**Kick-off: oval above-ground pool kit**

Families with a garden but no wish for a building site want a pool that stays up for years. We will sell them an above-ground, steel-wall oval swimming pool as a kit, 6,000 a year. Ladder and filter set are sold separately.

**What it must fit**
- The stock PVC liner for a 6.10 x 3.75 m oval with a 1.32 m wall. It is 0.5 mm thick and hangs folded over the top of the wall.
- A skimmer with a 145 mm square mouth and eight M6 screws at 86 mm pitch around it, set at the water line, and a return inlet needing a 60 mm hole. Many buyers fit these later, so the pool must also look finished without them.

**What it must do**
- Hold at least 20 m³ at a working depth of at least 1.05 m.
- Stand within a 7.0 x 6.5 m plot of levelled lawn. Hand digging is fine; concrete is not.
- Survive being filled to the brim by a forgotten hose, with a bather pushing outward on the rim with 500 N.
- Carry a seated adult, 750 N, anywhere on the rim.
- Offer a small child no foothold on the outside higher than 0.5 m above the ground.
- Keep every steel edge and screw away from the liner.
- Stand outdoors all year in sun and rain, with fresh water.

**Getting it there**
- The dry kit weighs no more than 290 kg.
- Two or three adults put it up in a day with hand tools.

**Who makes it**
Our own sheet-metal and plastics works. We cannot cut sheet longer than 4 m, so nobody should count on a single length for the whole perimeter.

**Design reasoning**

**What the water does to an oval**

The liner fixes the plan: two half circles of 1,875 mm radius, 2,350 mm apart. I set the working depth at 1.17 m, which puts the surface within the skimmer's mouth. The floor lies 54 mm above the lawn, so a brim-full pool is 1.26 m deep and presses on the floor with 9.81 x 1.26 = 12.4 kPa.

The round ends look after themselves. Ring tension is 12.4 kPa x 1.875 m = 23.2 N/mm, or 46 MPa in 0.5 mm sheet. The straight sides are the problem, because a flat sheet cannot carry pressure across its face. Each metre is pushed outward with 12.4 x 1.26 / 2 = 7.8 kN, acting 0.47 m above the lawn.

**Holding the straight sides**

I put two posts on each side, in three bays of 783 mm. With a single post, the uprights that end the straight would carry 4.6 kN instead of 3.1 kN. In 1 mm steel I estimate those at 164 MPa already, and a single post would bring them to 243, so that loses. Plain DX51D, on which I count for 140 MPa, would yield even with two posts. All roll-formed parts and the top plates are therefore S250GD, which yields at 250 MPa. I size each post for half the side, 9.2 kN, taking nothing off for the end uprights.

A plain post standing up from a ground beam would keep the outside clear. Its foot would see 9.2 x 0.47 + 0.5 x 1.32 = 5.0 kN·m, which needs 20 cm³ of section modulus. A 90 x 90 x 1.5 mm post has about 8. So each post gets a brace at 41°, bolted to it 629 mm above the lawn. Above that point the post bends under 0.97 kN·m, about 120 MPa. Bracing at 400 mm would double it.

The brace carries at most 5.0 kN·m / 0.63 m / cos 41° = 10.5 kN, through one M8 screw in each flank. That is 5.3 kN a screw, against a bearing strength of 2.5 x 330 x 8 x 1.5 = 9.9 kN.

Two forces remain at the ground. The outward push of 9.7 kN is cancelled by a 50 x 2.5 mm strap under the pool, joining opposite beams: 9.7 kN over (50 - 9) x 2.5 mm² is 95 MPa. The tipping moment would call for concrete, but the water can do that work. A base angle along each straight side has a leg reaching 490 mm under the pool, screwed to the beams. The water on it gives each beam 12.4 x 0.49 x 1.17 = 7.1 kN, at 1.05 m from the brace's foot. That makes 7.5 kN·m against 5.0. A 300 mm leg would give only 4.2 and the post would lift.

Laid on the grass, the beams would raise the straight wall 60 mm above the round ends. I sink them in trenches of that depth, so rails, base angles and columns all start at one level.

**A wall longer than our sheet**

The perimeter is 16.5 m and our limit is 4 m, so the wall is five lengths, the longest 3.57 m. They are laser-cut, curved, butt-welded flush and painted as one strip, which is coiled for packing. Laps at every joint would leave edges to rust and to rub the liner. Only one seam is closed on site, with 32 M6 screws in two staggered rows. The worst screw is where the pitch opens from 30 to 45 mm: 16.8 N/mm x 45 mm / (6 x 0.5 mm²) = 252 MPa in bearing. That is below even the steel's 270 MPa tensile strength, so 0.5 mm is enough. Low heads face inward under a PVC strip, and an upright hides the nuts. The filter openings are slit outlines held by four 3 mm bridges, pushed out when wanted. Grey self-adhesive PVC sheets, 0.25 mm thick, cover them and the skimmer's screw holes on both faces of the wall, and are cut away with them.

The liner would chafe on the wall's bare top edge, so a PVC tape of the same thickness is folded over it. Wall, tape and liner are then 2.0 mm thick under the clips, as much as the seam's lap and the liner alone.

**Rim and columns**

Six uprights round each end, 36° apart, hold the top edge in shape. They are 110 x 50 x 1 mm, open toward the wall. One section serves all twelve, sized by the four at the ends of the straights.

A curved rim would follow the wall but would need bent sections. I use straight ledges, 165 mm wide in 1 mm steel: ten of 1,095 mm and six of 705 mm. The width covers the wall, which bows 92 mm outward between uprights. Six M5 screws at each end into a 3 mm top plate make the rim a stiff frame. The plates have tapped collars for them. The gaps at the joints disappear under sixteen two-part caps, each closed by one screw from below.

A brace is also a ramp. A 25 mm thick fin on edge covers its upper 580 mm, so the open part begins 340 mm above the lawn. The fin hooks into the brace and is locked by one screw.

**Making it at 6,000 a year**

Ledges, uprights, posts, braces, beams and base angles are punched, roll-formed and cut. That asks for one section per piece, holes clear of the bends and open shapes that drain. Plates and brackets are stamped, and one bracket serves the post's foot and both ends of the brace. The bottom rails are channel bent to radius, six an end, with 10 mm gaps to adjust until the wall closes. Caps, covers, shoes and fins are moulded in UV-stabilised PP, with 3 mm skins, draft and cored bosses. Rail joiners and the seam strip are PVC extrusions.

We buy the liner, its coping-strip clips, the self-adhesive PVC tape and sheets, rivets, clinch nuts and zinc-plated screws.

**Putting it up**

Dig four trenches, bolt the beams to the straps and lay them. Set foot plates, rails and base angles, then posts and braces. Unroll the wall, close the seam, cover it and fold the tape over the top edge. Tamp the sand, hang the liner and press on the clips. Uprights, top plates, shoes, ledges, caps and fins follow.

**Check against the brief**

- Liner: met. The wall measures 6,100 x 3,750 mm and the rim is 1,320 mm above the lawn.
- Filter openings: met, at 145 mm square and 60 mm, and closed until used. Without a filter, the grey sheets hide the slits and the skimmer's eight screw holes.
- Volume and depth: met, 19.8 m² x 1.17 m = 23.2 m³.
- Plot: met, 6.20 x 5.74 m over caps and brace feet, without concrete.
- Brim-full with a 500 N push: to be tested, with the seam. The water on the base angles weighs 1.5 times the hold-down needed, but they would bend before passing all of it on. Two thirds are enough. For that they lift off the ground over some 0.59 m beside each beam, under 6.1 kN/m x 0.59² / 6 = 0.35 kN·m, which I estimate at 74 MPa. I estimate 159 MPa in the ground beam with the push, and 164 MPa in the end uprights before it is added. An end upright already puts 3.1 x 0.47 / 1.32 = 1.1 kN on the rim. With 0.5 kN more, four screws at a ledge's end would leave the worst at about 2.9 kN, and the ledge tears at a 4.8 mm screw under 2.4 x 330 / 270 = 2.9. With six, the worst takes 0.76 of that, 2.2 kN, and at M5 screws the ledge tears no sooner.
- 750 N anywhere on the rim: to be tested. A ledge bears it at mid-span, at an estimated 137 MPa. A cap can put it all on the top plate through its screw boss, up to 50 mm beyond the upright's face. That is 750 x 50 = 37,500 N·mm on a strip about 110 mm wide: 510 MPa in a 2 mm plate, 227 MPa in the 3 mm one. The ledges under the cap take a share that I leave out, but a load on the cap's very nose levers about a third more onto the plate. That would be some 300 MPa, over the 250 at which it yields. Before release the ledges' share must be worked out and, if it is too small, the plate made thicker. The test must load the nose too.
- Foothold: missed. Beside the fin a 32 mm strip of brace remains on each side, sloping at 41°. It rises to 0.72 m, so the fin must flare steeply out to the brace's edges. The flare's slope, and how to mould it with the fin's hooks and screws, are to be worked out. The model below doesn't have it, and its release waits for it.
- Liner clear of steel edges: missed by 7 mm. PVC covers the wall's top edge, the filter slits, the skimmer's screw holes and the seam's screws, and the floor has 30 mm of sand over the highest steel. At the seam, though, the wall's inner end lies bare between the strip, which ends 1,295 mm above the lawn, and the tape, which begins at 1,302 mm. A 25 mm piece of the same tape must go over that end before the strip. The model below doesn't have it, and its release waits for it. The wall is lower by the tape's thickness, because the top plates sit right on the clips. At the seam's lap the clips must span 2.5 mm, which is to be tried.
- Weather: to be tested. The steel is galvanised, but the zinc-plated screws suit fresh water only. How thick the zinc must be to last for years, above all on the beams in damp soil, is still to be worked out.
- Mass: not shown. The model comes to 289 kg against 290, but the fin's flare, the means to roll the wall and any thicker top plates will add to that, and a wall sheet 2% too thick adds 1.7 kg. Some kilograms must come off first, perhaps with thinner sheet for the eight uprights that carry no straight side. Uprights of 1.2 mm and beams of 2.5 mm would add 12 kg and miss it. The base angles hold the posts down, so they stay at 1.2 mm. The first kit must be weighed.
- One day, hand tools: to be tested. The heaviest item is the coiled wall, about 85 kg. That is 28 kg each for three adults and 43 kg for two, above the usual guide of 25 kg. The kit needs a means to roll it into place, which isn't in the model yet.

design.py (build123d, millimetres) builds the pieces and their assembly, and ends with product, the parts list, where each made piece names the folder of its shop programs. Its other words: joins: how the copies of a body hold; flexible: thin and springy; order: each copy with the way it comes from, and how far; digs: goes into the ground; carries: the load of its use; yearly: how many are made in a year; spec: the ratings, loads, sizes and flows of such a product. Part 1 of 2:

FILE: design.py
import math

from build123d import *


# Plan. At each joint of the rim, x runs along the wall and y outward from it.
HEIGHT, RADIUS, STRAIGHT = 1320, 1875, 2350
BAY = STRAIGHT / 3
STEP = 36  # degrees from upright to upright
CHORD = 2 * RADIUS * math.sin(math.radians(STEP / 2))
BACK = 3.5  # from the wall to the backs of uprights and posts
PILOT, STEEL_PILOT, TAP_CLEAR = 3.8, 4, 5.5  # for ST4.8 tapping screws: in PP, in steel to DIN 7975, and clear
PLATE_THREAD, PLATE_COLLAR = 5, 1.5  # M5 in the plates' tapped collars; TAP_CLEAR suits it too
M6_CLEAR, M8_CLEAR = 6.6, 9  # ISO 273 medium
WASHER_T, SEAM_WASHER_T = 1.6, 3  # ISO 7089 M8, DIN 7349 M6
PLAY = 0.25  # a side, of tabs and brackets within their columns

# Plates at the feet and heads of the columns
PLATE_T, TOP_T, PLATE_R = 2, 3, 6  # the top plates are thicker, for an adult on a cap
BASE = PLATE_T  # the one level on which rails, base angles and columns stand
PLATE_EAR = [(96, -24), (22, -24), (22, 0)]
PLATE_HALF, POST_PLATE_HALF = [(22, 113), (46, 93), (96, 76), *PLATE_EAR], [(36, 131), (36, 102), (96, 84), *PLATE_EAR]
FOOT_PLATE_HALF = [(78, 64), (78, -7)]
TOP_HOOK, FOOT_HOOK, HOOK_H, HOOK_OUT = (0, 12), (14, 60), 18, 4.5  # from x to x, height, and the way from the plate's edge
TAB_W, TAB_H, TAB_GAP, TAB_Y, TAB_Z = 24, 28, 3, 24, 20
LEDGE_SCREWS = [(54, -14), (70, -14), (86, -14), (70, 58), (72, 74), (86, 69)]  # three at each edge, so that the rim holds the ends of the straight sides in

# Ledges. A section lists the corners of its outer face; a third number is a larger bend radius.
LEDGE_T, LEDGE_IN, LEDGE_OUT = 1, -35, 130
LONG_LEDGE, SHORT_LEDGE = 1095, 705
LEDGE_SECTION = [(LEDGE_IN + 8, 32), (LEDGE_IN, 32), (LEDGE_IN, 0, 10), (40, 0), (43, -1), (48, -1), (51, 0), (103, 0), (105.5, 2.5),
                 (LEDGE_OUT - 4, 2.5, 17), (LEDGE_OUT - 4, 40), (LEDGE_OUT, 44), (LEDGE_OUT, 49), (LEDGE_OUT - 10, 49)]
DECK = HEIGHT - LEDGE_T
HEAD = DECK - TOP_T
COLUMN_L = HEAD - BASE

# Uprights, posts and braces
UPRIGHT_T, UPRIGHT_W, UPRIGHT_D = 1, 110, 50  # sized for the four that end the straight sides and carry half a bay of water
UPRIGHT_HALF = [(20, 0), (23, 3), (27, 3), (30, 0), (36, 0), (39, 3), (47, 3), (UPRIGHT_W / 2, 11), (UPRIGHT_W / 2, UPRIGHT_D), (30, UPRIGHT_D)]
UPRIGHT_FACE = BACK + UPRIGHT_D
POST_T, POST_W, GROOVE_D = 1.5, 90, 4
POST_HALF = [(13.5, GROOVE_D), (17.5, 0), (POST_W / 2, 0), (POST_W / 2, POST_W), (33, POST_W)]
POST_FACE = BACK + POST_W
BRACE_ANGLE, BRACE_TOP, BRACE_L, BRACE_D, BRACE_START = 41, 720, 1055, 90, 4.5
BEAD, BEAD_H, BEADS_Z = [(-10, 0), (-2.5, 1), (2.5, 1), (10, 0)], 2.5, (20, 70)
BRACE_HALF = [(POST_W / 2, 0), *[(POST_W / 2 + BEAD_H * out, z + along) for z in BEADS_Z for along, out in BEAD], (POST_W / 2, BRACE_D)]
SIN, COS, TAN = (f(math.radians(BRACE_ANGLE)) for f in (math.sin, math.cos, math.tan))

# Ground beams, and the straps, brackets and base angles that they carry
BEAM_T, BEAM_H, BEAM_LIP, BEAM_L, BEAM_IN = 2, 60, 25, 1530, -605
BEAM_HALF = [(POST_W / 2, 0), (POST_W / 2, BEAM_H), (POST_W / 2 + BEAM_LIP, BEAM_H)]
TRENCH = BEAM_H + BEAM_T - BASE  # its depth
STRAP_T, STRAP_W, STRAP_LAP, STRAP_BOLTS_Y = 2.5, 50, 100, [BEAM_IN + y for y in (20, 50, 80)]
BRACKET_T, BRACKET_W, BRACKET_L, POST_BRACKET_Y = 3, POST_W - 2 * (POST_T + PLAY), 76, 8
CHEEK_H, CHEEK_R, CHEEK_HOLES, CHEEK_HOLE_Z, CHEEK_THREAD, COLLAR_H = 54, 22, (25, 51), 36, 8, 2
POST_BOLTS = [(x, BRACKET_L / 2) for x in (-26, 26)]
RIVETS, RIVET_D, RIVET_HOLE = [(x, y) for x in (-28, 28) for y in (14, 62)], 6, 6.2
ANGLE_T, ANGLE_L, ANGLE_W, ANGLE_H, RIB_H, RIB_PITCH = 1.2, STRAIGHT - 4, 490, 15, 20, 220
RIB, RIBS_Y = [(-70, 0), (-50, RIB_H), (50, RIB_H), (70, 0)], (-135 - RIB_PITCH, -135)
ANGLE_SECTION = [(-ANGLE_W, 0), *[(at + y, z) for at in RIBS_Y for y, z in RIB], (0, 0), (0, ANGLE_H)]
ANGLE_SCREWS_Y, CLINCH_HOLE = [RIBS_Y[0] + (n - 0.5) * RIB_PITCH for n in range(3)], 8.7
SLOT_L, SLOT_W = FOOT_HOOK[1] - FOOT_HOOK[0] + 2, 5
SLOT_Y = FOOT_PLATE_HALF[-1][1] - HOOK_OUT - BACK - 0.5

# The triangle of post, brace and beam: the knee is the brace's upper bolt, the ankle its lower one
AXIS_TOP, LOW_BOLTS_Z = BRACE_TOP - BRACE_D / 2 / COS, BASE + CHEEK_HOLE_Z
KNEE = (POST_FACE + CHEEK_HOLE_Z, AXIS_TOP - CHEEK_HOLE_Z * TAN)
ANKLE = (POST_FACE + (AXIS_TOP - LOW_BOLTS_Z) / TAN, LOW_BOLTS_Z)
KNEE_BRACKET_Z = KNEE[1] + CHEEK_HOLES[1]
BRACKETS_Y = (POST_BRACKET_Y, ANKLE[0] - CHEEK_HOLES[0])
BRACE_BOLTS = [(y - POST_FACE) * COS + (BRACE_TOP - z) * SIN for y, z in (KNEE, ANKLE)]
BRACE_RISE = BRACE_TOP - BASE - 0.5  # its foot stays just clear of the beam
BRACE_SIDE = [(BRACE_START, -1), (BRACE_START, 4), (BRACE_START + (BRACE_D - 4) * TAN, BRACE_D), ((BRACE_RISE - BRACE_D * COS) / SIN, BRACE_D),
              (BRACE_L, (BRACE_RISE - BRACE_L * SIN) / COS), (BRACE_L, -1)]

# Bottom rails, wall seam and liner
RAIL_T, RAIL_W, RAIL_H, RAIL_STEP, RAIL_ANGLE = ANGLE_T, 12, ANGLE_H, 30, 29.7  # six an end, with gaps of 10 mm
RAIL_R = RADIUS + BACK - RAIL_W / 2
JOINER_T, JOINER_L = 1.5, 70
JOINER_HALF = [(RAIL_W / 2 + y, z) for y, z in ((1.8, 0), (1.1, 14), (0.3, 14), (-0.4, 12), (0.3, JOINER_T))]
CLIP_T, CLIP_HALF = 1.2, [(2.8, 0, 0.6), (2.8, 4), (2.05, 12), (3.3, 18)]  # its back, its throat as sprung open, and its flared lip
CLIP_ANGLE, CLIP_L = STEP - 0.25, 1170
WALL_T, LINER_T, LINER_FOLD, COVE_R = 0.5, 0.5, 45, 80
FILM_T, EDGING_H, SKIMMER_PATCH, INLET_PATCH, PATCH_R = 0.25, 12, 200, 90, 10  # self-adhesive PVC on the wall's top edge and filter openings
EDGED_T = WALL_T + FILM_T
SILL, BED = BASE + RAIL_T, RIB_H + 30  # the wall's foot, and the sand above it, which buries the base angles' ribs
FOLD_H = HEAD - CLIP_T - LINER_T - SILL  # the liner folds over the edging at this height above the wall's foot
WALL_H = FOLD_H - FILM_T
LAP_ANGLE, LAP_FLARE, SEAM_ROW = 1, 0.75, 12  # the outer end has a radius larger by the flare, so that it passes the inner one
SEAM_SCREWS = [(SEAM_ROW * (-1) ** i, 28 + 30 * i + 15 * max(i - 11, 0)) for i in range(32)]  # closer where the water is deep
STRIP_Z, STRIP_L, STRIP_W = 20, 1275, 90
STRIP_SECTION = [(-45, 0.55), (-22.7, 0.15), (-17.7, 4.2), (17.7, 4.2), (22.7, 0.15), (45, 0.55),
                 (45, 1.55), (23, 1.15), (18, 5.2), (-18, 5.2), (-23, 1.15), (-45, 1.55)]

# Knock-outs in the wall, for a standard-mouth skimmer and the return inlet of a 38 mm hose
SKIMMER, INLET = (STEP / 2, 1180), (3 * STEP / 4, 900)  # degrees from the far straight side, and height
SKIMMER_W, SKIMMER_R, INLET_D, SLIT, BRIDGE = 145, 10, 60, 1, 3
SKIMMER_SCREWS = [(86 * i, 86 * j) for i in (-1, 0, 1) for j in (-1, 0, 1) if i or j]

# Mouldings. Their PP is a UV-stabilised grade
SKIN, DRAFT, EDGE_R = 3, 3, 4
CAP_W, CAP_DROP, CAP_TONGUE = 220, 58, 50
CAP_SIDE, CAP_MIDDLE = (-91.5, 91.5, 6, 14, 25), (-102, 124, 15, 24, 42)  # inner edge, nose, top, and the radii of both shoulders
CAP_EAR = [(-92.5, -CAP_DROP), (-70, -CAP_DROP), (-72, -32.5), (-91.5, -32.5)]
CAP_SCREW, BOSS_D, WELL_D, WELL_H = (0, 74), 10, 10.6, 18
COVER_H, COVER_NOTCH, COVER_TABS = 10, (64, 48), (0.12, 0.37, 0.63, 0.88)
COVER_BOSS = COVER_H + CAP_DROP - LEDGE_T - TOP_T
SHOE, POST_SHOE = (88, 58, 45, 35), (80, 60, 34, 80)  # half width, height, shoulder radius, centre of the nose
BARB, CATCH_Y, CATCH_L, CATCH_H, UPRIGHT_CATCH, POST_CATCH = 0.7, 16, 8, 5, 52.5, 58.5  # barbs and their windows
FOOT_W, FOOT_L, FOOT_H, FOOT_R, FOOT_SHOULDER, FOOT_Y = 130, 280, 26, 55, 17, 855
HEEL_Y, TOE_Y = POST_FACE + (BRACE_TOP - BRACE_D / COS - BASE - FOOT_H) / TAN, POST_FACE + BRACE_L * COS
FIN_T, FIN_BASE, FIN_BACK = 12.5, 580, 0.6 - GROOVE_D
FIN_CROWN, FIN_BELLY = (22, 1220), (262, 815)  # from the post's face, and height
FIN_RIBS, FIN_SCREWS, FIN_SEAT = (600, 700, 820, 940, 1040), [(40, 760), (40, 1080), (245, 780), (335, 520)], 3
FIN_HOOKS, FIN_HOOK_L, FIN_HOOK_H, FIN_HOOK_REACH, FIN_LOCK = (130, 320, 510), 24, 12, 14, 420  # along the brace
FIN_SLOTS, FIN_SLOT_W = [(x - 0.5, x + FIN_HOOK_L + FIN_HOOK_REACH + 1) for x in FIN_HOOKS], 2 * SKIN + 0.5

ON_EDGE, STANDING = (Align.CENTER, Align.MIN), (Align.CENTER, Align.CENTER, Align.MIN)


def both_sides(half):
    return [(-p[0], *p[1:]) for p in reversed(half)] + list(half)


def corners(section, t):
    """Each bend of a sheet section: its angle and its inside radius."""
    ways = [Vector(b[:2]) - Vector(a[:2]) for a, b in zip(section, section[1:])]
    return [(math.degrees(math.atan2(a.cross(b).Z, a.dot(b))), p[2] if len(p) > 2 else t) for a, b, p in zip(ways, ways[1:], section[1:])]


def folded(section, t):
    """The cross-section of a sheet that is folded through these corners."""
    with BuildSketch() as sketch:
        with BuildLine():
            FilletPolyline([p[:2] for p in section], radius=[r + t * (angle > 0) for angle, r in corners(section, t)])
            offset(amount=t, side=Side.LEFT)
        make_face()
    return sketch.sketch


def on_curve(end, angle):
    """A place on the wall, so many degrees round one of its ends."""
    return Rot(0, 0, end) * Pos(STRAIGHT / 2, 0) * Rot(0, 0, angle - 90) * Pos(0, RADIUS)


def sag(x):
    """How far the curved wall falls away, x along its tangent."""
    return x * x / (2 * RADIUS)


def cap_seat(half_turn, skew=0):
    """Where a cap sits on a joint at which the rim turns by twice half_turn."""
    a = math.radians(half_turn)
    return Rot(0, 0, skew) * Pos(0, ((LEDGE_IN + LEDGE_OUT) / 2 - CAP_W / 2 * math.sin(a)) / math.cos(a))


SEAM = on_curve(180, 2 * STEP - 90)
CAP_SEATS = [cap_seat(STEP / 2), cap_seat(STEP / 4, -STEP / 4), cap_seat(STEP / 4, STEP / 4), cap_seat(0)]
CAP_HOLES = [(p.X, p.Y) for p in ((seat * Pos(CAP_SCREW)).position for seat in CAP_SEATS)]

# The wall is one strip of one height, with one bolted seam. A coil line would cut it whole; here five lengths that fit the laser's
# table are butt-welded flush behind uprights, with no lap to rust or to chafe the liner, and then painted as one
SIDE_WALL, LONG_WALL = (STEP, 1, STRAIGHT, 0), (3 * STEP, 1, 0, 0)
LONG_SEAM, SHORT_SEAM = (3 * STEP + LAP_ANGLE, 1, 0, 0), (2 * STEP + LAP_ANGLE, -1, 0, LAP_FLARE)


def wall_panel(angle, way, straight, flare, inside=RADIUS - WALL_T, t=WALL_T):
    """Curves from the y axis toward way * x, after a straight length."""
    with BuildPart() as panel:
        with BuildSketch(Plane.YZ, mode=Mode.PRIVATE) as section:
            with Locations((inside, 0)):
                Rectangle(t, WALL_H, align=Align.MIN)
        revolve(section.sketch, Axis((0, -flare, 0), (0, 0, -way)), angle)
        if straight:
            extrude(section.sketch, -way * straight)
    return panel.part


def wall_plane(angle, z=0):
    """Touches a panel so many degrees to the left of the y axis, z above the ground."""
    return Plane(Rot(0, 0, angle) * Pos(0, RADIUS, z - SILL) * Rot(90, 0, 0))


def seam_panel(angle, way, *more):
    with BuildPart() as panel:
        add(wall_panel(angle, way, *more))
        with BuildSketch(wall_plane(way * (LAP_ANGLE - angle))):
            with Locations(SEAM_SCREWS):
                Circle(M6_CLEAR / 2)
        extrude(amount=2 * WALL_T + 1, both=True, mode=Mode.SUBTRACT)
    return panel.part


def make_side_wall_panel():
    return wall_panel(*SIDE_WALL)


def make_long_wall_panel():
    return wall_panel(*LONG_WALL)


def make_long_seam_panel():
    return seam_panel(*LONG_SEAM)


def make_short_seam_panel():  # each knock-out hangs on four bridges until the filter set is fitted
    with BuildPart() as panel:
        add(seam_panel(*SHORT_SEAM))
        with BuildSketch(wall_plane(*SKIMMER)):
            RectangleRounded(SKIMMER_W + SLIT, SKIMMER_W + SLIT, SKIMMER_R + SLIT / 2)
            offset(amount=-SLIT, mode=Mode.SUBTRACT)
            with PolarLocations(SKIMMER_W / 2, 4):
                Rectangle(BRIDGE, BRIDGE, mode=Mode.SUBTRACT)
            with Locations(SKIMMER_SCREWS):
                Circle(M6_CLEAR / 2)
        with BuildSketch(wall_plane(*INLET)):
            Circle((INLET_D + SLIT) / 2)
            offset(amount=-SLIT, mode=Mode.SUBTRACT)
            with PolarLocations(INLET_D / 2, 4):
                Rectangle(BRIDGE, BRIDGE, mode=Mode.SUBTRACT)
        extrude(amount=8 * WALL_T, both=True, mode=Mode.SUBTRACT)
    return panel.part


def patch(place, size):
    """A self-adhesive sheet, as it lies on the outside of the short panel."""
    with BuildPart() as sheet:
        add(wall_panel(*SHORT_SEAM, RADIUS, FILM_T))
        with BuildSketch(wall_plane(*place)):
            RectangleRounded(size, size, PATCH_R)
        extrude(amount=8 * WALL_T, both=True, mode=Mode.INTERSECT)
    return sheet.part


def make_skimmer_patch():  # one outside for looks, one inside for the liner
    return patch(SKIMMER, SKIMMER_PATCH)


def make_inlet_patch():
    return patch(INLET, INLET_PATCH)


def make_edging():  # a tape folded over the wall's top edge, with room for the seam's lap
    with BuildPart() as edging:
        with BuildSketch(Plane.XY.offset(FOLD_H)):
            SlotCenterToCenter(STRAIGHT, 2 * (RADIUS + EDGED_T))
            SlotCenterToCenter(STRAIGHT, 2 * (RADIUS - EDGED_T), mode=Mode.SUBTRACT)
        extrude(amount=-EDGING_H)
        with BuildSketch():
            SlotCenterToCenter(STRAIGHT, 2 * (RADIUS + WALL_T))
            SlotCenterToCenter(STRAIGHT, 2 * (RADIUS - WALL_T), mode=Mode.SUBTRACT)
        extrude(amount=WALL_H, mode=Mode.SUBTRACT)
    return edging.part


def make_seam_strip():  # keeps the screw heads and the wall's inner end off the liner, but for 7 mm below the edging, which still need tape
    with BuildPart() as strip:
        with BuildSketch():
            Polygon(*STRIP_SECTION, align=None)
        extrude(amount=STRIP_L)
    return strip.part


def liner_form(inset):
    """The room within the wall, less the cove at its foot and the ridge over the seam strip."""
    with BuildPart() as form:
        with BuildSketch(Plane.XY.offset(BED + inset)):
            SlotCenterToCenter(STRAIGHT, 2 * (RADIUS - EDGED_T - inset))
        extrude(amount=FOLD_H + LINER_T - BED - inset)
        fillet(form.faces().sort_by(Axis.Z)[0].edges(), COVE_R - inset)
        with BuildSketch(Plane(SEAM * Pos(0, 2))):
            Trapezoid(STRIP_W + 30 + 2 * inset, 8 + inset, 20, rotation=180, align=ON_EDGE)
        extrude(amount=STRIP_Z + STRIP_L + inset, mode=Mode.SUBTRACT)
    return form.part


def make_liner():  # lies on a cove and a bed of tamped sand, 30 mm above the highest steel of the floor
    # It folds out over the wall's top. The film hugs the wall, but the fold has the width of the seam's lap all round
    with BuildPart() as liner:
        with BuildSketch(Plane.XY.offset(FOLD_H + LINER_T)):
            SlotCenterToCenter(STRAIGHT, 2 * (RADIUS + EDGED_T + LINER_T))
        extrude(amount=-LINER_FOLD)
        with BuildSketch():
            SlotCenterToCenter(STRAIGHT, 2 * (RADIUS + EDGED_T))
        extrude(amount=FOLD_H, mode=Mode.SUBTRACT)
        add(liner_form(0))
        add(liner_form(LINER_T), mode=Mode.SUBTRACT)
    return liner.part


def make_bottom_rail():  # the foot plates are spaced along the rails with a ledge, and never anchored
    with BuildPart() as rail:
        with BuildSketch(Plane.XZ):
            with Locations((RAIL_R, 0)):
                Rectangle(RAIL_W, RAIL_H, align=ON_EDGE)
            with Locations((RAIL_R, RAIL_T)):
                Rectangle(RAIL_W - 2 * RAIL_T, RAIL_H, align=ON_EDGE, mode=Mode.SUBTRACT)
        revolve(axis=Axis.Z, revolution_arc=RAIL_ANGLE)
    return rail.part


def make_rail_joiner():  # its jaws grip two rails; the gap between them is opened or narrowed until the wall closes
    with BuildPart() as joiner:
        with BuildSketch(Plane.YZ):
            Polygon(*both_sides(JOINER_HALF), align=None)
        extrude(amount=JOINER_L / 2, both=True)
    return joiner.part


def make_straight_clip():  # stock coping strip: its lips open over the liner's fold, its throat pinches it on the wall
    with BuildPart() as clip:
        with BuildSketch(Plane.YZ):
            add(folded(both_sides(CLIP_HALF), CLIP_T))
        extrude(amount=CLIP_L / 2, both=True)
    return clip.part


def make_curved_clip():  # the same strip, flexed by hand as it is pressed on
    with BuildPart() as clip:
        with BuildSketch(Plane.XZ):
            with Locations((RADIUS, 0)):
                add(folded(both_sides(CLIP_HALF), CLIP_T))
        revolve(axis=Axis.Z, revolution_arc=CLIP_ANGLE)
    return clip.part


STRAP_L, STRAP_HOLES = 2 * (RADIUS + BEAM_IN + STRAP_LAP), [(0, way * (RADIUS + y)) for way in (-1, 1) for y in STRAP_BOLTS_Y]


def make_strap():  # ties opposite ground beams together under the pool
    with BuildPart() as strap:
        Box(STRAP_W, STRAP_L, STRAP_T, align=STANDING)
        with Locations(STRAP_HOLES):
            Hole(M8_CLEAR / 2)
    return strap.part


def make_bracket():  # lies within the foot of a post or either end of a brace; a short screw goes into each tapped collar
    with BuildPart() as bracket:
        with BuildSketch(Plane.XZ):
            add(folded(both_sides([(BRACKET_W / 2, 0), (BRACKET_W / 2, CHEEK_H)]), BRACKET_T))
        extrude(amount=-BRACKET_L)
        fillet(bracket.edges().filter_by(Axis.X).group_by(Axis.Z)[-1], CHEEK_R)
        with Locations(Plane.YZ), Locations([(y, CHEEK_HOLE_Z) for y in CHEEK_HOLES]):
            with Locations([(0, 0, way * (BRACKET_W / 2 - BRACKET_T)) for way in (-1, 1)]):
                Cylinder((CHEEK_THREAD + BRACKET_T) / 2, 2 * COLLAR_H)
            Hole(CHEEK_THREAD / 2)
        with Locations(POST_BOLTS):
            Hole(M8_CLEAR / 2)
        with Locations(RIVETS):
            Hole(RIVET_HOLE / 2)
    return bracket.part


UPRIGHT_IN, POST_IN = UPRIGHT_W / 2 - UPRIGHT_T - PLAY, BRACKET_W / 2
LEDGE_THREADS = [(x, y, PLATE_THREAD) for x, y in both_sides(LEDGE_SCREWS)]
PLATE = (PLATE_HALF, UPRIGHT_IN, TOP_HOOK, LEDGE_THREADS + [(x, y, TAP_CLEAR) for x, y in CAP_HOLES[:3]], TOP_T)
POST_PLATE = (POST_PLATE_HALF, POST_IN, TOP_HOOK, LEDGE_THREADS + [(x, y, TAP_CLEAR) for x, y in CAP_HOLES[3:]], TOP_T)
FOOT_PLATE = (FOOT_PLATE_HALF, UPRIGHT_IN, FOOT_HOOK, [])

def plate(half, x, hook, holes, t=PLATE_T):
    """Hooks behind the rail or clip, and has a tab inside each flank of a column, x from its middle."""
    edge, root = half[-1][1], x - 3 * t
    with BuildPart() as part:
        with BuildSketch() as outline:
            Polygon(*both_sides(half)[::-1], align=None)
            fillet(outline.vertices(), PLATE_R)
            with Locations(both_sides([((root + x + TAB_H) / 2, TAB_Y)])):
                Rectangle(x + TAB_H - root, TAB_W + 2 * TAB_GAP, mode=Mode.SUBTRACT)
        extrude(amount=t)
        for *at, d in holes:
            with Locations((*at, t)):
                if d == PLATE_THREAD:
                    Cylinder((d + t) / 2, 2 * PLATE_COLLAR)
                Hole(d / 2)
        with BuildSketch(Plane.XZ.offset(-TAB_Y)):
            add(folded(both_sides([(x, 0), (x, TAB_H)]), t))
        extrude(amount=TAB_W / 2, both=True)
        with BuildSketch(Plane.YZ.offset(hook[0]), Plane.YZ.offset(-hook[1])):
            add(folded([(edge - HOOK_OUT - t, HOOK_H), (edge - HOOK_OUT - t, 0), (edge, 0)], t))
        extrude(amount=hook[1] - hook[0])
        with Locations(Plane.YZ), Locations((TAB_Y, END_HOLE + t)):
            with Locations([(0, 0, way * (x - t)) for way in (-1, 1)]):
                Cylinder((PLATE_THREAD + t) / 2, 2 * PLATE_COLLAR)
            Hole(PLATE_THREAD / 2)
    return part.part


def make_joining_plate():
    return plate(*PLATE)


def make_post_plate():
    return plate(*POST_PLATE)


def make_foot_plate():  # where a curve begins, one hook holds the last rail and the other stands in the base angle's slot
    return plate(*FOOT_PLATE)


def rolled(section, t, length, face_holes=(), side_holes=(), catches=()):
    """A roll-formed length along x, with holes (x, y, d) in its face, and holes (x, z, d) and windows (x, z) through its sides."""
    with BuildPart() as bar:
        with BuildSketch(Plane.YZ):
            add(folded(section, t))
        extrude(amount=length)
        for plane, holes, depth in ((Plane.XY, face_holes, 2 * GROOVE_D), (Plane.XZ, side_holes, None)):
            for x, y, d in holes:
                with Locations(plane), Locations((x, y)):
                    Hole(d / 2, depth)
        for x, z in catches:
            with Locations((x, 0, z)):
                Box(CATCH_H, 2 * UPRIGHT_W, CATCH_L, mode=Mode.SUBTRACT)
    return bar.part


def ledge(length, span, turn):
    screws = [Vector(p).rotate(Axis.Z, turn) for p in LEDGE_SCREWS]
    return LEDGE_SECTION, LEDGE_T, length, [(length / 2 + way * (span / 2 - p.X), p.Y, TAP_CLEAR) for p in screws for way in (-1, 1)]


CURVE_LEDGE, SIDE_LEDGE = ledge(LONG_LEDGE, CHORD, STEP / 2), ledge(SHORT_LEDGE, BAY, 0)
END_HOLE = TAB_Z - PLATE_T
UPRIGHT = (both_sides(UPRIGHT_HALF), UPRIGHT_T, COLUMN_L, [], [(x, UPRIGHT_FACE - TAB_Y, TAP_CLEAR) for x in (END_HOLE, COLUMN_L - END_HOLE)],
           [(x, UPRIGHT_FACE - CATCH_Y) for x in (UPRIGHT_CATCH, COLUMN_L - UPRIGHT_CATCH)])
POST = (both_sides(POST_HALF), POST_T, COLUMN_L, [(KNEE_BRACKET_Z - y - BASE, x, M8_CLEAR) for x, y in POST_BOLTS],
        [(COLUMN_L - END_HOLE, POST_FACE - TAB_Y, TAP_CLEAR), *((CHEEK_HOLE_Z, POST_FACE - POST_BRACKET_Y - y, M8_CLEAR) for y in CHEEK_HOLES)],
        [(POST_CATCH, POST_FACE - CATCH_Y)])

BRACE = (both_sides(BRACE_HALF), POST_T, BRACE_L, [(FIN_LOCK, 0, STEEL_PILOT)], [(x, BRACE_D / 2, M8_CLEAR) for x in BRACE_BOLTS])
BEAM_HOLES = [(x, at + y, RIVET_HOLE) for at in BRACKETS_Y for x, y in RIVETS] + [(0, y, M8_CLEAR) for y in STRAP_BOLTS_Y]
BEAM_HOLES += [(0, BACK + y, CLINCH_HOLE) for y in ANGLE_SCREWS_Y]
BEAM = (both_sides(BEAM_HALF), BEAM_T, BEAM_L, [(y - BEAM_IN, x, d) for x, y, d in BEAM_HOLES])
ANGLE = (ANGLE_SECTION, ANGLE_T, ANGLE_L, [((ANGLE_L + way * BAY) / 2, y, M6_CLEAR) for y in ANGLE_SCREWS_Y for way in (-1, 1)])
SLOTS_X = [(ANGLE_L + way * (STRAIGHT - sum(FOOT_HOOK))) / 2 for way in (-1, 1)]


def make_ground_beam():  # carries post and brace; the water on its inner end holds the post down
    # It is let into a trench, so that only its flat top shows in the lawn: a top hat, open below for the rivet set
    return rolled(*BEAM)


def make_base_angle():  # lies on the ground; the water stands on its ribbed leg, the wall's foot bears on the other
    with BuildPart() as angle:
        add(rolled(*ANGLE))
        with Locations([(x, SLOT_Y) for x in SLOTS_X]):
            Box(SLOT_L, SLOT_W, 4 * ANGLE_T, mode=Mode.SUBTRACT)
    return angle.part


def make_long_ledge():
    return rolled(*CURVE_LEDGE)


def make_short_ledge():
    return rolled(*SIDE_LEDGE)


def make_upright():  # fits either way up; open toward the wall
    return rolled(*UPRIGHT)


def make_post():  # the groove in its face locates the fin; open toward the wall
    return rolled(*POST)


def make_brace():  # mitred to the post and the beam; open underneath and slotted for the fin's hooks
    with BuildPart() as brace:
        add(rolled(*BRACE))
        with BuildSketch(Plane.XZ):
            Polygon(*BRACE_SIDE, align=None)
        extrude(amount=POST_W, both=True, mode=Mode.INTERSECT)
        for start, end in FIN_SLOTS:
            with Locations(((start + end) / 2, 0)):
                Box(end - start, FIN_SLOT_W, 4 * POST_T, mode=Mode.SUBTRACT)
    return brace.part


FIN_SOLE = Plane((0, BRACE_TOP, 0), (COS, -SIN, 0))


def fin_form(inset=0):
    """Half a fin, measured from the foot of the post's face."""
    heel, toe = (FIN_BACK, BRACE_TOP - FIN_BACK * TAN), (FIN_BASE * COS, BRACE_TOP - FIN_BASE * SIN)
    with BuildPart() as form:
        with BuildSketch() as outline:
            with BuildLine():
                Polyline(FIN_CROWN, (FIN_BACK, FIN_CROWN[1]), heel, toe)
                ThreePointArc(toe, FIN_BELLY, FIN_CROWN)
            make_face()
            fillet(outline.vertices(), 6)
            if inset:
                offset(amount=-inset)
        extrude(amount=FIN_T - inset, taper=DRAFT)
        if not inset:
            fillet(form.faces().sort_by(Axis.Z)[-1].edges(), EDGE_R)
    return form.part


def fin_outside(wells):
    """With hooks that slide up under the brace's web, and wells for the screw heads"""
    under = POST_T + 0.4
    with BuildPart() as fin:
        add(fin_form())
        with BuildSketch(FIN_SOLE):
            with Locations([(x, 0) for x in FIN_HOOKS]):
                Polygon((0, 2), (0, -under), (-FIN_HOOK_REACH, -under), (-FIN_HOOK_REACH, -FIN_HOOK_H), (FIN_HOOK_L, -FIN_HOOK_H), (FIN_HOOK_L, 2), align=None)
        extrude(amount=SKIN)
        if wells:
            with Locations([(x, y, FIN_SEAT) for x, y in FIN_SCREWS]):
                Cone(WELL_D / 2, WELL_D / 2 + 0.4, FIN_T - FIN_SEAT, align=STANDING, mode=Mode.SUBTRACT)
    return fin.part


def fin_room(wells):
    """The hollow, less its ribs and screw bosses, and half a hole for the screw that locks the fin on its brace"""
    boss, hole, depth = (WELL_D + 4.4, TAP_CLEAR, FIN_SEAT) if wells else (BOSS_D, PILOT, FIN_T - 1.9)
    with BuildPart() as room:
        with Locations(FIN_SOLE), Locations((FIN_LOCK, 0)):
            Cylinder(TAP_CLEAR / 2, 4 * SKIN, rotation=(90, 0, 0))
        add(fin_form(), mode=Mode.INTERSECT)
        add(fin_form(SKIN))
        with BuildSketch(Plane.XY.offset(2)):
            with Locations([(0, z) for z in FIN_RIBS]):
                Rectangle(2 * FIN_BASE, 1.4)
        extrude(amount=FIN_T, taper=-1, mode=Mode.SUBTRACT)
        with Locations(FIN_SCREWS):
            Cone(boss / 2, boss / 2 + 0.3, FIN_T, align=STANDING, mode=Mode.SUBTRACT)
            Cone(hole / 2, hole / 2 - 0.1, depth, align=STANDING)
    return room.part


def make_front_fin():  # with the back fin, it covers the brace's middle; the strips beside it stay a foothold until the fin is flared
    with BuildPart() as fin:
        add(fin_outside(False))
        add(fin_room(False), mode=Mode.SUBTRACT)
        mirror(about=Plane.YZ, mode=Mode.REPLACE)
    return fin.part


def make_back_fin():
    with BuildPart() as fin:
        add(fin_outside(True))
        add(fin_room(True), mode=Mode.SUBTRACT)
    return fin.part


def cap_width(more=0):
    """What lies between the cap's drafted sides."""
    with BuildPart() as block:
        with BuildSketch(Plane.XZ):
            with Locations((0, -CAP_DROP - 1)):
                Trapezoid(CAP_W + 6 + 2 * more, 2 * CAP_DROP, 90 - DRAFT, align=ON_EDGE)
        extrude(amount=CAP_W, both=True)
    return block.part


def cap_form(inset=0):
    """The dome, lofted from side to side."""
    reach, z, lean = CAP_W / 2 + 4 + inset, -CAP_DROP, 2
    with BuildPart() as form:
        for x in (-reach, 0, reach):
            inner, nose, top, inner_r, nose_r = [m + (s - m) * (2 * x / CAP_W) ** 2 for s, m in zip(CAP_SIDE, CAP_MIDDLE)]
            inner, nose, top = inner + inset, nose - inset, top - inset
            with BuildSketch(Plane.YZ.offset(x)):
                with BuildLine():
                    arch = FilletPolyline((inner - lean / 2, z), (inner + lean / 2, top), (nose - lean / 2, top), (nose + lean / 2, z), radius=[inner_r - inset, nose_r - inset])
                    Line(arch @ 0, arch @ 1)
                make_face()
        loft()
        add(cap_width(), mode=Mode.INTERSECT)
    return form.part


def cap_outside():
    """With an ear at each side that hooks under a ledge's inner lip"""
    with BuildPart() as cap:
        with BuildSketch(Plane.YZ):
            Polygon(*CAP_EAR, align=None)
        extrude(amount=CAP_W, both=True)
        add(cap_width(SKIN), mode=Mode.INTERSECT)
        add(cap_width(), mode=Mode.SUBTRACT)
        add(cap_form())
    return cap.part


def cap_room():
    with BuildPart() as room:
        add(cap_form(SKIN))
        with BuildSketch(Plane.XY.offset(1.2)):  # a tongue on each edge comes down to the ledge's bead
            with Locations(both_sides([(CAP_W / 2, 0)])):
                Rectangle(2 * SKIN, CAP_TONGUE)
        extrude(amount=2 * SKIN, taper=-DRAFT, mode=Mode.SUBTRACT)
        with Locations((*CAP_SCREW, -LEDGE_T)):  # the boss stands on the top plate
            Cone(BOSS_D / 2, BOSS_D / 2 + 0.3, CAP_MIDDLE[2], align=STANDING, mode=Mode.SUBTRACT)
            Cone(PILOT / 2, PILOT / 2 - 0.12, CAP_MIDDLE[2] - 2.6, align=STANDING)
    return room.part


def make_cap():  # covers the gap between two ledges, and their screws
    with BuildPart() as cap:
        add(cap_outside())
        add(cap_room(), mode=Mode.SUBTRACT)
    return cap.part


def cover_outline(inset):
    side, x, (notch_x, notch_y) = CAP_SIDE[1] - 1, CAP_W / 2 + 3, COVER_NOTCH
    with BuildSketch() as outline:
        with BuildLine():
            Polyline(both_sides([(notch_x, notch_y), (notch_x, 0), (x, 0), (x, side)]))
            ThreePointArc((x, side), (0, CAP_MIDDLE[1] + 1), (-x, side))
        make_face()
        fillet(outline.vertices(), 8)
        if inset:
            offset(amount=-inset)
    return outline.sketch


def cover_form(inset=0):
    """The dish, upside down."""
    with BuildPart() as form:
        with BuildSketch():
            add(cover_outline(inset))
        extrude(amount=COVER_H - inset, taper=DRAFT)
        fillet(form.faces().sort_by(Axis.Z)[-1].edges(), EDGE_R - inset)
    return form.part


def cover_well():  # for the screw's head
    with BuildPart() as well:
        with Locations((*CAP_SCREW, COVER_H - WELL_H)):
            Cone(WELL_D / 2, WELL_D / 2 + 0.5, WELL_H, align=STANDING)
    return well.part


def make_cap_cover():  # a shallow dish under the cap's nose; its tabs enter the cap, its boss bears under the top plate
    nose = cover_outline(SKIN + 3).edges().sort_by(SortBy.LENGTH)[-1]
    with BuildPart() as cover:
        add(cover_form())
        add(cover_form(SKIN), mode=Mode.SUBTRACT)
        with BuildSketch(Plane.XY.offset(COVER_H - SKIN)):
            for at in COVER_TABS:
                with Locations(nose @ at):
                    Rectangle(18, 2, rotation=Vector(1, 0).get_signed_angle(nose % at, Vector(0, 0, 1)))
        extrude(amount=-14, taper=1)
        with Locations(Pos(*CAP_SCREW, COVER_H) * Rot(180, 0, 0)):
            Cone(8.5, 7.8, WELL_H + 2.5, align=STANDING)
            Cone(6.2, 5.4, COVER_BOSS, align=STANDING)
            Cone(TAP_CLEAR / 2, TAP_CLEAR / 2 + 0.6, COVER_BOSS, align=STANDING, mode=Mode.SUBTRACT)
        add(cover_well(), mode=Mode.SUBTRACT)
    return cover.part


def shoe_form(half, high, shoulder, centre, inset=0):
    with BuildPart() as form:
        with BuildSketch():
            with Locations((0, centre - half / 2)):
                SlotCenterToCenter(half, 2 * (half - inset), rotation=90)
        extrude(amount=high - inset, taper=DRAFT)
        fillet(form.faces().sort_by(Axis.Z)[-1].edges(), shoulder - inset)
    return form.part


def shoe(form, width, face):
    """A dome that is pushed on from the front, until its barbs drop into the column's windows."""
    x, high, play, catch = width / 2, form[1], 0.2, CATCH_Y + CATCH_L / 2 - 0.2
    with BuildPart() as part:
        add(shoe_form(*form))
        add(shoe_form(*form, SKIN), mode=Mode.SUBTRACT)
        split(bisect_by=Plane((0, BACK + 1.5, 0), z_dir=(0, 1, 1 / high)))
        with BuildSketch(Plane.XY.offset(high)):
            notch = [(x + play, 0), (x + play, catch - 6), (x - BARB, catch - 1.5), (x - BARB, catch), (x + play, catch), (x + play, face)]
            Polygon(*both_sides(notch), align=None)
        extrude(amount=-4 * SKIN, taper=-1, mode=Mode.SUBTRACT)
    return part.part


def make_shoe():
    return shoe(SHOE, UPRIGHT_W, UPRIGHT_FACE)


def make_post_shoe():
    return shoe(POST_SHOE, POST_W, POST_FACE)


def foot_form(inset=0):
    with BuildPart() as form:
        with BuildSketch():
            RectangleRounded(FOOT_W - 2 * inset, FOOT_L - 2 * inset, FOOT_R - inset)
        extrude(amount=FOOT_H - inset, taper=DRAFT)
        fillet(form.faces().sort_by(Axis.Z)[-1].edges(), FOOT_SHOULDER - inset)
    return form.part


def make_brace_foot():  # lies on the beam's end and round the brace, which keeps it down
    with BuildPart() as foot:
        add(foot_form())
        add(foot_form(SKIN), mode=Mode.SUBTRACT)
        with BuildSketch(Plane.XY.offset(FOOT_H)):
            with Locations((0, (HEEL_Y + TOE_Y) / 2 - FOOT_Y)):
                RectangleRounded(POST_W + 2 * BEAD_H + 1, TOE_Y - HEEL_Y + 0.6, 2)
        extrude(amount=-4 * SKIN, taper=-1, mode=Mode.SUBTRACT)
    return foot.part


def make_screw(d, length, head_d, head_h, point):
    with BuildPart() as screw:
        with BuildSketch(Plane.XZ):
            with BuildLine():
                crown, rim = (0.3 * head_d, head_h), (head_d / 2, 0.2 * head_h)
                Polyline(crown, (0, head_h), (0, -length), (max(d / 2 - point, 0.5), -length), (d / 2, point - length), (d / 2, 0), (head_d / 2, 0), rim)
                SagittaArc(rim, crown, -0.1 * head_h)
            make_face()
        revolve(axis=Axis.Z)
    return screw.part


def make_nut(d, flats, high, collar=0, dome=False):
    with BuildPart() as nut:
        with BuildSketch():
            RegularPolygon(flats / 2, 6, major_radius=False)
        extrude(amount=high)
        if collar:
            Cylinder(flats / 2 - 0.3, collar, align=STANDING)
        if dome:
            fillet(nut.edges().sort_by(Axis.Z)[-1], flats / 2 - 0.6)
        Cylinder(d / 2, 1.2 * d if dome else 2 * d, align=STANDING, mode=Mode.SUBTRACT)
    return nut.part


def make_clinch_nut():
    with BuildPart() as nut:
        Cylinder(5.5, 4, align=STANDING)
        Cylinder(CLINCH_HOLE / 2, 2 * 0.9)
        Hole(3)
    return nut.part


def make_washer(bore, d, t):
    with BuildPart() as washer:
        Cylinder(d / 2, t, align=STANDING)
        Hole(bore / 2)
    return washer.part


def make_rivet():  # as set
    grip, r, head_r, head_h = BEAM_T + BRACKET_T, RIVET_D / 2, 5.25, 3.6
    with BuildPart() as rivet:
        with BuildSketch(Plane.XZ):
            with BuildLine():
                TangentArc((0, head_h), (head_r, 0), tangent=(1, 0))
                Polyline((head_r, 0), (r, 0), (r, -grip), (head_r, -grip))
                TangentArc((0, -grip - head_h), (head_r, -grip), tangent=(1, 0))
                Line((0, -grip - head_h), (0, head_h))
            make_face()
        revolve(axis=Axis.Z)
    return rivet.part


# Places. The pool stands on the lawn, and every height above is taken from it; z = 0 is the bottom of the beams' trenches.
lawn = Pos(0, 0, TRENCH)
ENDS, angles = (0, 180), range(-90, 91, STEP)
over, outward, inward = Rot(0, 180, 0), Rot(-90, 0, 0), Rot(90, 0, 0)
erect = Plane((0, 0, 0), (0, 0, 1), (0, -1, 0)).location
slope = Plane((0, POST_FACE, BRACE_TOP), (0, COS, -SIN), (0, -SIN, -COS)).location
knee = Pos(0, POST_FACE, KNEE_BRACKET_Z) * outward
centres = [lawn * Rot(0, 0, end) * Pos(STRAIGHT / 2, 0) for end in ENDS]
uprights = [lawn * on_curve(end, a) for end in ENDS for a in angles]
posts = [lawn * Rot(0, 0, end) * Pos(x, RADIUS) for end in ENDS for x in (-BAY / 2, BAY / 2)]
bays = [lawn * Rot(0, 0, end) * Pos(x, RADIUS) for end in ENDS for x in (-BAY, 0, BAY)]
chords = [lawn * on_curve(end, a) * Rot(0, 0, -STEP / 2) * Pos(CHORD / 2, 0) for end in ENDS for a in angles[1:]]
feet = [p * Pos(0, y, BASE) for p in posts for y in BRACKETS_Y]
front_fins, back_fins = ([p * Plane((0, POST_FACE, 0), (0, way, 0), (way, 0, 0)).location for p in posts] for way in (-1, 1))
seats = [CAP_SEATS[{90: 1, -90: 2}.get(a, 0)] for end in ENDS for a in angles] + [CAP_SEATS[3] for p in posts]
caps = [p * Pos(0, 0, HEIGHT) * seat for p, seat in zip(uprights + posts, seats)]
SEAM_SAG = sag(SEAM_ROW + 5)
seam_screws = [lawn * SEAM * Pos(x, -WALL_T - SEAM_SAG, z) * inward for x, z in SEAM_SCREWS]
knee_screws = [p * knee * Pos(x, y, -POST_T) * over for p in posts for x, y in POST_BOLTS]
strap_screws = [p * Pos(0, y, BASE + STRAP_T) for p in posts for y in STRAP_BOLTS_Y]
FLANKS = [(way, Rot(0, 90 * way, 0)) for way in (-1, 1)]
CHEEK_SCREWS = ([(POST_BRACKET_Y + y, LOW_BOLTS_Z) for y in CHEEK_HOLES], (KNEE, ANKLE))  # of the post, and of the brace
cheek_screws = [p * Pos(way * POST_W / 2, y, z) * turn for p in posts for pair in CHEEK_SCREWS for way, turn in FLANKS for y, z in pair]
bracket_screws = knee_screws + strap_screws + cheek_screws
bracket_washers = [p * over * Pos(0, 0, grip) for places, grip in ((knee_screws, POST_T + BRACKET_T), (strap_screws, STRAP_T + BEAM_T)) for p in places]

frame_screws = [p * Pos(way * UPRIGHT_W / 2, TAB_Y, z) * turn for p in uprights for way, turn in FLANKS for z in (TAB_Z, HEAD - END_HOLE)]
frame_screws += [p * Pos(way * POST_W / 2, TAB_Y, HEAD - END_HOLE) * turn for way, turn in FLANKS for p in posts]
frame_screws += [p * Pos(x, y, HEIGHT) for p in uprights + posts for x, y in both_sides(LEDGE_SCREWS)]
fin_screws = [p * Pos(x, y, FIN_SEAT) for p in back_fins for x, y in FIN_SCREWS]
fin_screws += [p * slope * Pos(FIN_LOCK, 0, POST_T) for p in posts]
angle_screws = [p * Pos(0, BACK + y, BASE + ANGLE_T) for p in posts for y in ANGLE_SCREWS_Y]
short_wall = centres[1] * Pos(0, 0, SILL) * Rot(0, 0, 180)
skimmer_patches, inlet_patches = ([short_wall * Rot(0, 0, a) * Pos(0, y) * Rot(0, 0, -a) for y in (0, -EDGED_T - 0.01)]
                                  for a in (SKIMMER[0], INLET[0]))  # outside, then inside

if __name__ == "__main__":
    side_panel, rail, joiner, curved_clip, straight_clip = make_side_wall_panel(), make_bottom_rail(), make_rail_joiner(), make_curved_clip(), make_straight_clip()
    strap, bracket, base_angle, joining_plate, post_plate = make_strap(), make_bracket(), make_base_angle(), make_joining_plate(), make_post_plate()
    beam, foot_plate, clinch_nut = make_ground_beam(), make_foot_plate(), make_clinch_nut()
    upright, post, brace, long_ledge, short_ledge = make_upright(), make_post(), make_brace(), make_long_ledge(), make_short_ledge()
    front_fin, back_fin, cap, cover = make_front_fin(), make_back_fin(), make_cap(), make_cap_cover()
    upright_shoe, post_shoe, brace_foot = make_shoe(), make_post_shoe(), make_brace_foot()
    skimmer_patch, inlet_patch = make_skimmer_patch(), make_inlet_patch()
    frame_screw = make_screw(5, 10, 9.5, 2.75, 0.5)
    rivet, fin_screw, cap_screw = make_rivet(), make_screw(4.8, 13, 9.1, 4, 3.8), make_screw(4.8, 60, 9.1, 4, 3.8)
    seam_screw, seam_washer, seam_nut = make_screw(6, 10, 10.5, 3.3, 0.6), make_washer(6.4, 17, SEAM_WASHER_T), make_nut(6, 10, 4.8, 12, dome=True)
    bracket_screw, bracket_washer, bracket_nut = make_screw(8, 16, 14, 4.4, 0.6), make_washer(8.4, 16, WASHER_T), make_nut(8, 13, 6.8, 9.2)

    assembly = Compound(children=[
        *[p * Pos(0, BEAM_IN, BASE) * Rot(0, 0, -90) * over * beam for p in posts],  # Ground beam
        *[lawn * Pos(x, 0, BASE) * strap for x in (-BAY / 2, BAY / 2)],  # Strap
        *[p * bracket for p in feet + [p * knee for p in posts]],  # Bracket
        *[p * Pos(x, y, BRACKET_T) * rivet for p in feet for x, y in RIVETS],  # Rivet
        *[lawn * Rot(0, 0, end) * Pos(-ANGLE_L / 2, RADIUS + BACK, BASE) * base_angle for end in ENDS],  # Base angle
        *[p * over * Pos(0, 0, ANGLE_T + BEAM_T) * clinch_nut for p in angle_screws],  # Clinch nut
        *[p * seam_screw for p in angle_screws],  # Angle screw
        *[p * foot_plate for p in uprights],  # Foot plate
        *[p * Pos(0, 0, DECK) * over * joining_plate for p in uprights],  # Joining plate
        *[p * Pos(0, 0, DECK) * over * post_plate for p in posts],  # Post plate
        *[c * Rot(0, 0, (i + 0.5) * RAIL_STEP - RAIL_ANGLE / 2) * Pos(0, 0, BASE) * rail for c in centres for i in range(-3, 3)],  # Bottom rail

        *[lawn * on_curve(end, i * RAIL_STEP) * Pos(0, RAIL_R - RADIUS - sag(JOINER_L / 2) / 2, BASE - JOINER_T) * joiner for end in ENDS for i in range(-2, 3)],  # Rail joiner
        *[p * Pos(0, POST_FACE, BASE) * erect * post for p in posts],  # Post
        *[p * slope * brace for p in posts],  # Brace
        *[p * front_fin for p in front_fins],  # Front fin
        *[p * back_fin for p in back_fins],  # Back fin
        *[p * Pos(0, FOOT_Y, BASE) * brace_foot for p in posts],  # Brace foot
        *[p * Pos(0, 0, BASE) * post_shoe for p in posts],  # Post shoe
        centres[0] * Pos(0, 0, SILL + WALL_H) * Rot(180, 0, 0) * side_panel,  # Side wall panel-1
        centres[0] * Pos(0, 0, SILL) * side_panel,  # Side wall panel-2
        centres[0] * Pos(0, 0, SILL) * Rot(0, 0, -STEP) * make_long_wall_panel(),  # Long wall panel-1
        centres[1] * Pos(0, 0, SILL) * make_long_seam_panel(),  # Long seam panel-1
        short_wall * make_short_seam_panel(),  # Short seam panel-1
        *[p * skimmer_patch for p in skimmer_patches],  # Skimmer patch
        *[p * inlet_patch for p in inlet_patches],  # Inlet patch
        lawn * Pos(0, 0, SILL) * make_edging(),  # Edging-1
        lawn * SEAM * Pos(0, -WALL_T, STRIP_Z) * Rot(0, 0, 180) * make_seam_strip(),  # Seam strip-1
        lawn * Pos(0, 0, SILL) * make_liner(),  # Liner-1
        *[c * Rot(0, 0, a - (STEP - CLIP_ANGLE) / 2) * Pos(0, 0, HEAD) * Rot(180, 0, 0) * curved_clip for c in centres for a in angles[1:]],  # Curved clip
        *[lawn * Pos(x, y, HEAD) * over * straight_clip for x in (-STRAIGHT / 4, STRAIGHT / 4) for y in (RADIUS, -RADIUS)],  # Straight clip
        *[p * Pos(0, UPRIGHT_FACE, BASE) * erect * upright for p in uprights],  # Upright
        *[p * upright_shoe for p in uprights],  # Shoe
        *[p * Pos(LONG_LEDGE / 2, 0, HEIGHT) * over * long_ledge for p in chords],  # Long ledge
        *[p * Pos(SHORT_LEDGE / 2, 0, HEIGHT) * over * short_ledge for p in bays],  # Short ledge
        *[p * cap for p in caps],  # Cap
        *[p * Pos(0, 0, -CAP_DROP) * over * cover for p in caps],  # Cap cover
        *[p * Pos(*CAP_SCREW, WELL_H - COVER_H - CAP_DROP) * over * cap_screw for p in caps],  # Cap screw
        *[p * frame_screw for p in frame_screws],  # Frame screw
        *[p * fin_screw for p in fin_screws],  # Fin screw
        *[p * seam_screw for p in seam_screws],  # Seam screw
        *[p * over * Pos(0, 0, 2 * WALL_T + SEAM_SAG) * seam_washer for p in seam_screws],  # Seam washer
        *[p * over * Pos(0, 0, 2 * WALL_T + SEAM_SAG + SEAM_WASHER_T) * seam_nut for p in seam_screws],  # Seam nut
        *[p * bracket_screw for p in bracket_screws],  # Bracket screw
        *[p * bracket_washer for p in bracket_washers],  # Bracket washer
        *[p * Pos(0, 0, WASHER_T) * bracket_nut for p in bracket_washers],  # Bracket nut
    ])


def named(piece, first, count=1):
    return [f"{piece}-{first + i}" for i in range(count)]


def toward(place, way):
    return list((place * Pos(way)).position - place.position)


def put(copies, travel, place=Location(), way=(0, 0, 1)):
    return {"put": copies, "from": toward(place, way), "travel": travel}


def group(name, first, *steps):
    return {"group": name, "steps": [{"put": first}, *steps]}


def bolted(pieces, places, first, count, travel):
    """Screws that lie side by side, then what goes on them from the other side."""
    return [put(named(piece, first, count), far, places[first - 1], (0, 0, way)) for piece, far, way in zip(pieces, (travel, 20, 20), (1, -1, -1))]


def screwed(first, count):
    return put(named("Frame screw", first, count), 20, frame_screws[first - 1])


def made(material, finish, *names, **more):
    return {name: {"folder": name.lower().replace(" ", "_"), "material": material, "finish": finish, **more} for name in names}


def bought(names, *standards):
    return {name: {"bought": standard, "finish": "zinc steel"} for name, standard in zip(names, standards)}


STEEL, STRONG_STEEL, OUT, IN, DOWN = "galvanised steel DX51D", "galvanised steel S250GD", (0, 1, 0), (0, -1, 0), (0, 0, -1)
M6, M8 = ("Seam screw", "Seam washer", "Seam nut"), ("Bracket screw", "Bracket washer", "Bracket nut")
RING = ["Long seam panel-1", "Side wall panel-1", "Long wall panel-1", "Side wall panel-2", "Short seam panel-1"]
CLIPS = named("Curved clip", 1, 10) + named("Straight clip", 1, 4)

order = []
for n, pair in enumerate(((0, 3), (1, 2)), 1):
    beams = [group(f"beam {i}", named("Ground beam", i + 1), put(named("Clinch nut", 3 * i + 1, 3), 80, way=DOWN),
                   put(named("Bracket", 2 * i + 1, 2), 20), put(named("Rivet", 8 * i + 1, 8), 20)) for i in pair]
    steps = [step for i in pair for step in (put([f"@beam {i}"], 20, way=DOWN), *bolted(M8, bracket_screws, 3 * i + 9, 3, 20))]
    order += [*beams, group(f"strap {n}", named("Strap", n), *steps), put([f"@strap {n}"], 100)]
order += [put(named("Foot plate", 1, 12) + named("Rail joiner", 1, 10), 50), put(named("Bottom rail", 1, 12) + named("Base angle", 1, 2), 60),
          put(named("Angle screw", 1, 12), 40)]
for n, p in enumerate(posts, 1):
    sides = [put(named("Bracket screw", first, 2), 20, bracket_screws[first - 1]) for first in range(8 * n + 13, 8 * n + 21, 2)]
    order += [group(f"post {n}", named("Post", n), put(named("Bracket", 8 + n), 20, p, OUT), *bolted(M8, bracket_screws, 2 * n - 1, 2, 110)),
              put([f"@post {n}"], 70), *sides[:2], put(named("Brace foot", n), 70), put(named("Brace", n), 1000), *sides[2:],
              {"put": named("Post shoe", n), "path": [toward(p, (0, 110, 0)), [200, 0, 0]]}]
patching = [put([f"{piece} patch-{n}"], 20, short_wall * Rot(0, 0, place[0]), way)
            for piece, place in (("Skimmer", SKIMMER), ("Inlet", INLET)) for n, way in ((1, OUT), (2, IN))]
order += [group("wall", RING[:1], *(put([panel], 1400) for panel in RING[1:]), *patching), put(["@wall"], 1400),
          *bolted(M6, seam_screws, 1, len(SEAM_SCREWS), 20), put(["Seam strip-1"], 20, SEAM, IN), put(["Edging-1"], 40), put(["Liner-1"], 1400), put(CLIPS, 40)]
order += [put(named("Upright", 1, 12), 1400), put(named("Joining plate", 1, 12) + named("Post plate", 1, 4), 40),
          *(screwed(n, 2) for n in range(1, 57, 2)),
          *(put(named("Shoe", n), 140, p, OUT) for n, p in enumerate(uprights, 1)), put(named("Long ledge", 1, 10) + named("Short ledge", 1, 6), 60), screwed(57, 192)]
for n, p in enumerate(caps, 1):
    swing = {"at": list((p * Pos(0, *CAP_EAR[2])).position), "axis": toward(p, (1, 0, 0)), "angle": 25}
    order += [{"put": named("Cap", n), "turn": swing, "path": [toward(p, (0, -35, 0)), [0, 0, 100]]},
              *({"put": named(piece, n), "path": [[0, 0, -drop], toward(p, (0, 150, 0))]} for piece, drop in (("Cap cover", 65), ("Cap screw", 81)))]
for n, p in enumerate(posts, 1):  # the fins go on last and come off after one screw, which leaves the screwdriver its way to the caps
    path = [toward(p * slope, (FIN_HOOK_REACH + 0.5, 0, 0)), toward(p * slope, (0, 0, -20)), toward(p, (0, 600, 0))]
    order += [group(f"fin {n}", named("Front fin", n), put(named("Back fin", n), 20, back_fins[n - 1]), put(named("Fin screw", 4 * n - 3, 4), 20, fin_screws[4 * n - 4])),
              {"put": [f"@fin {n}"], "path": path}, put(named("Fin screw", 16 + n), 20, fin_screws[15 + n])]

product = {
    "name": "Oval above-ground steel wall swimming pool",
    "yearly": 6000,
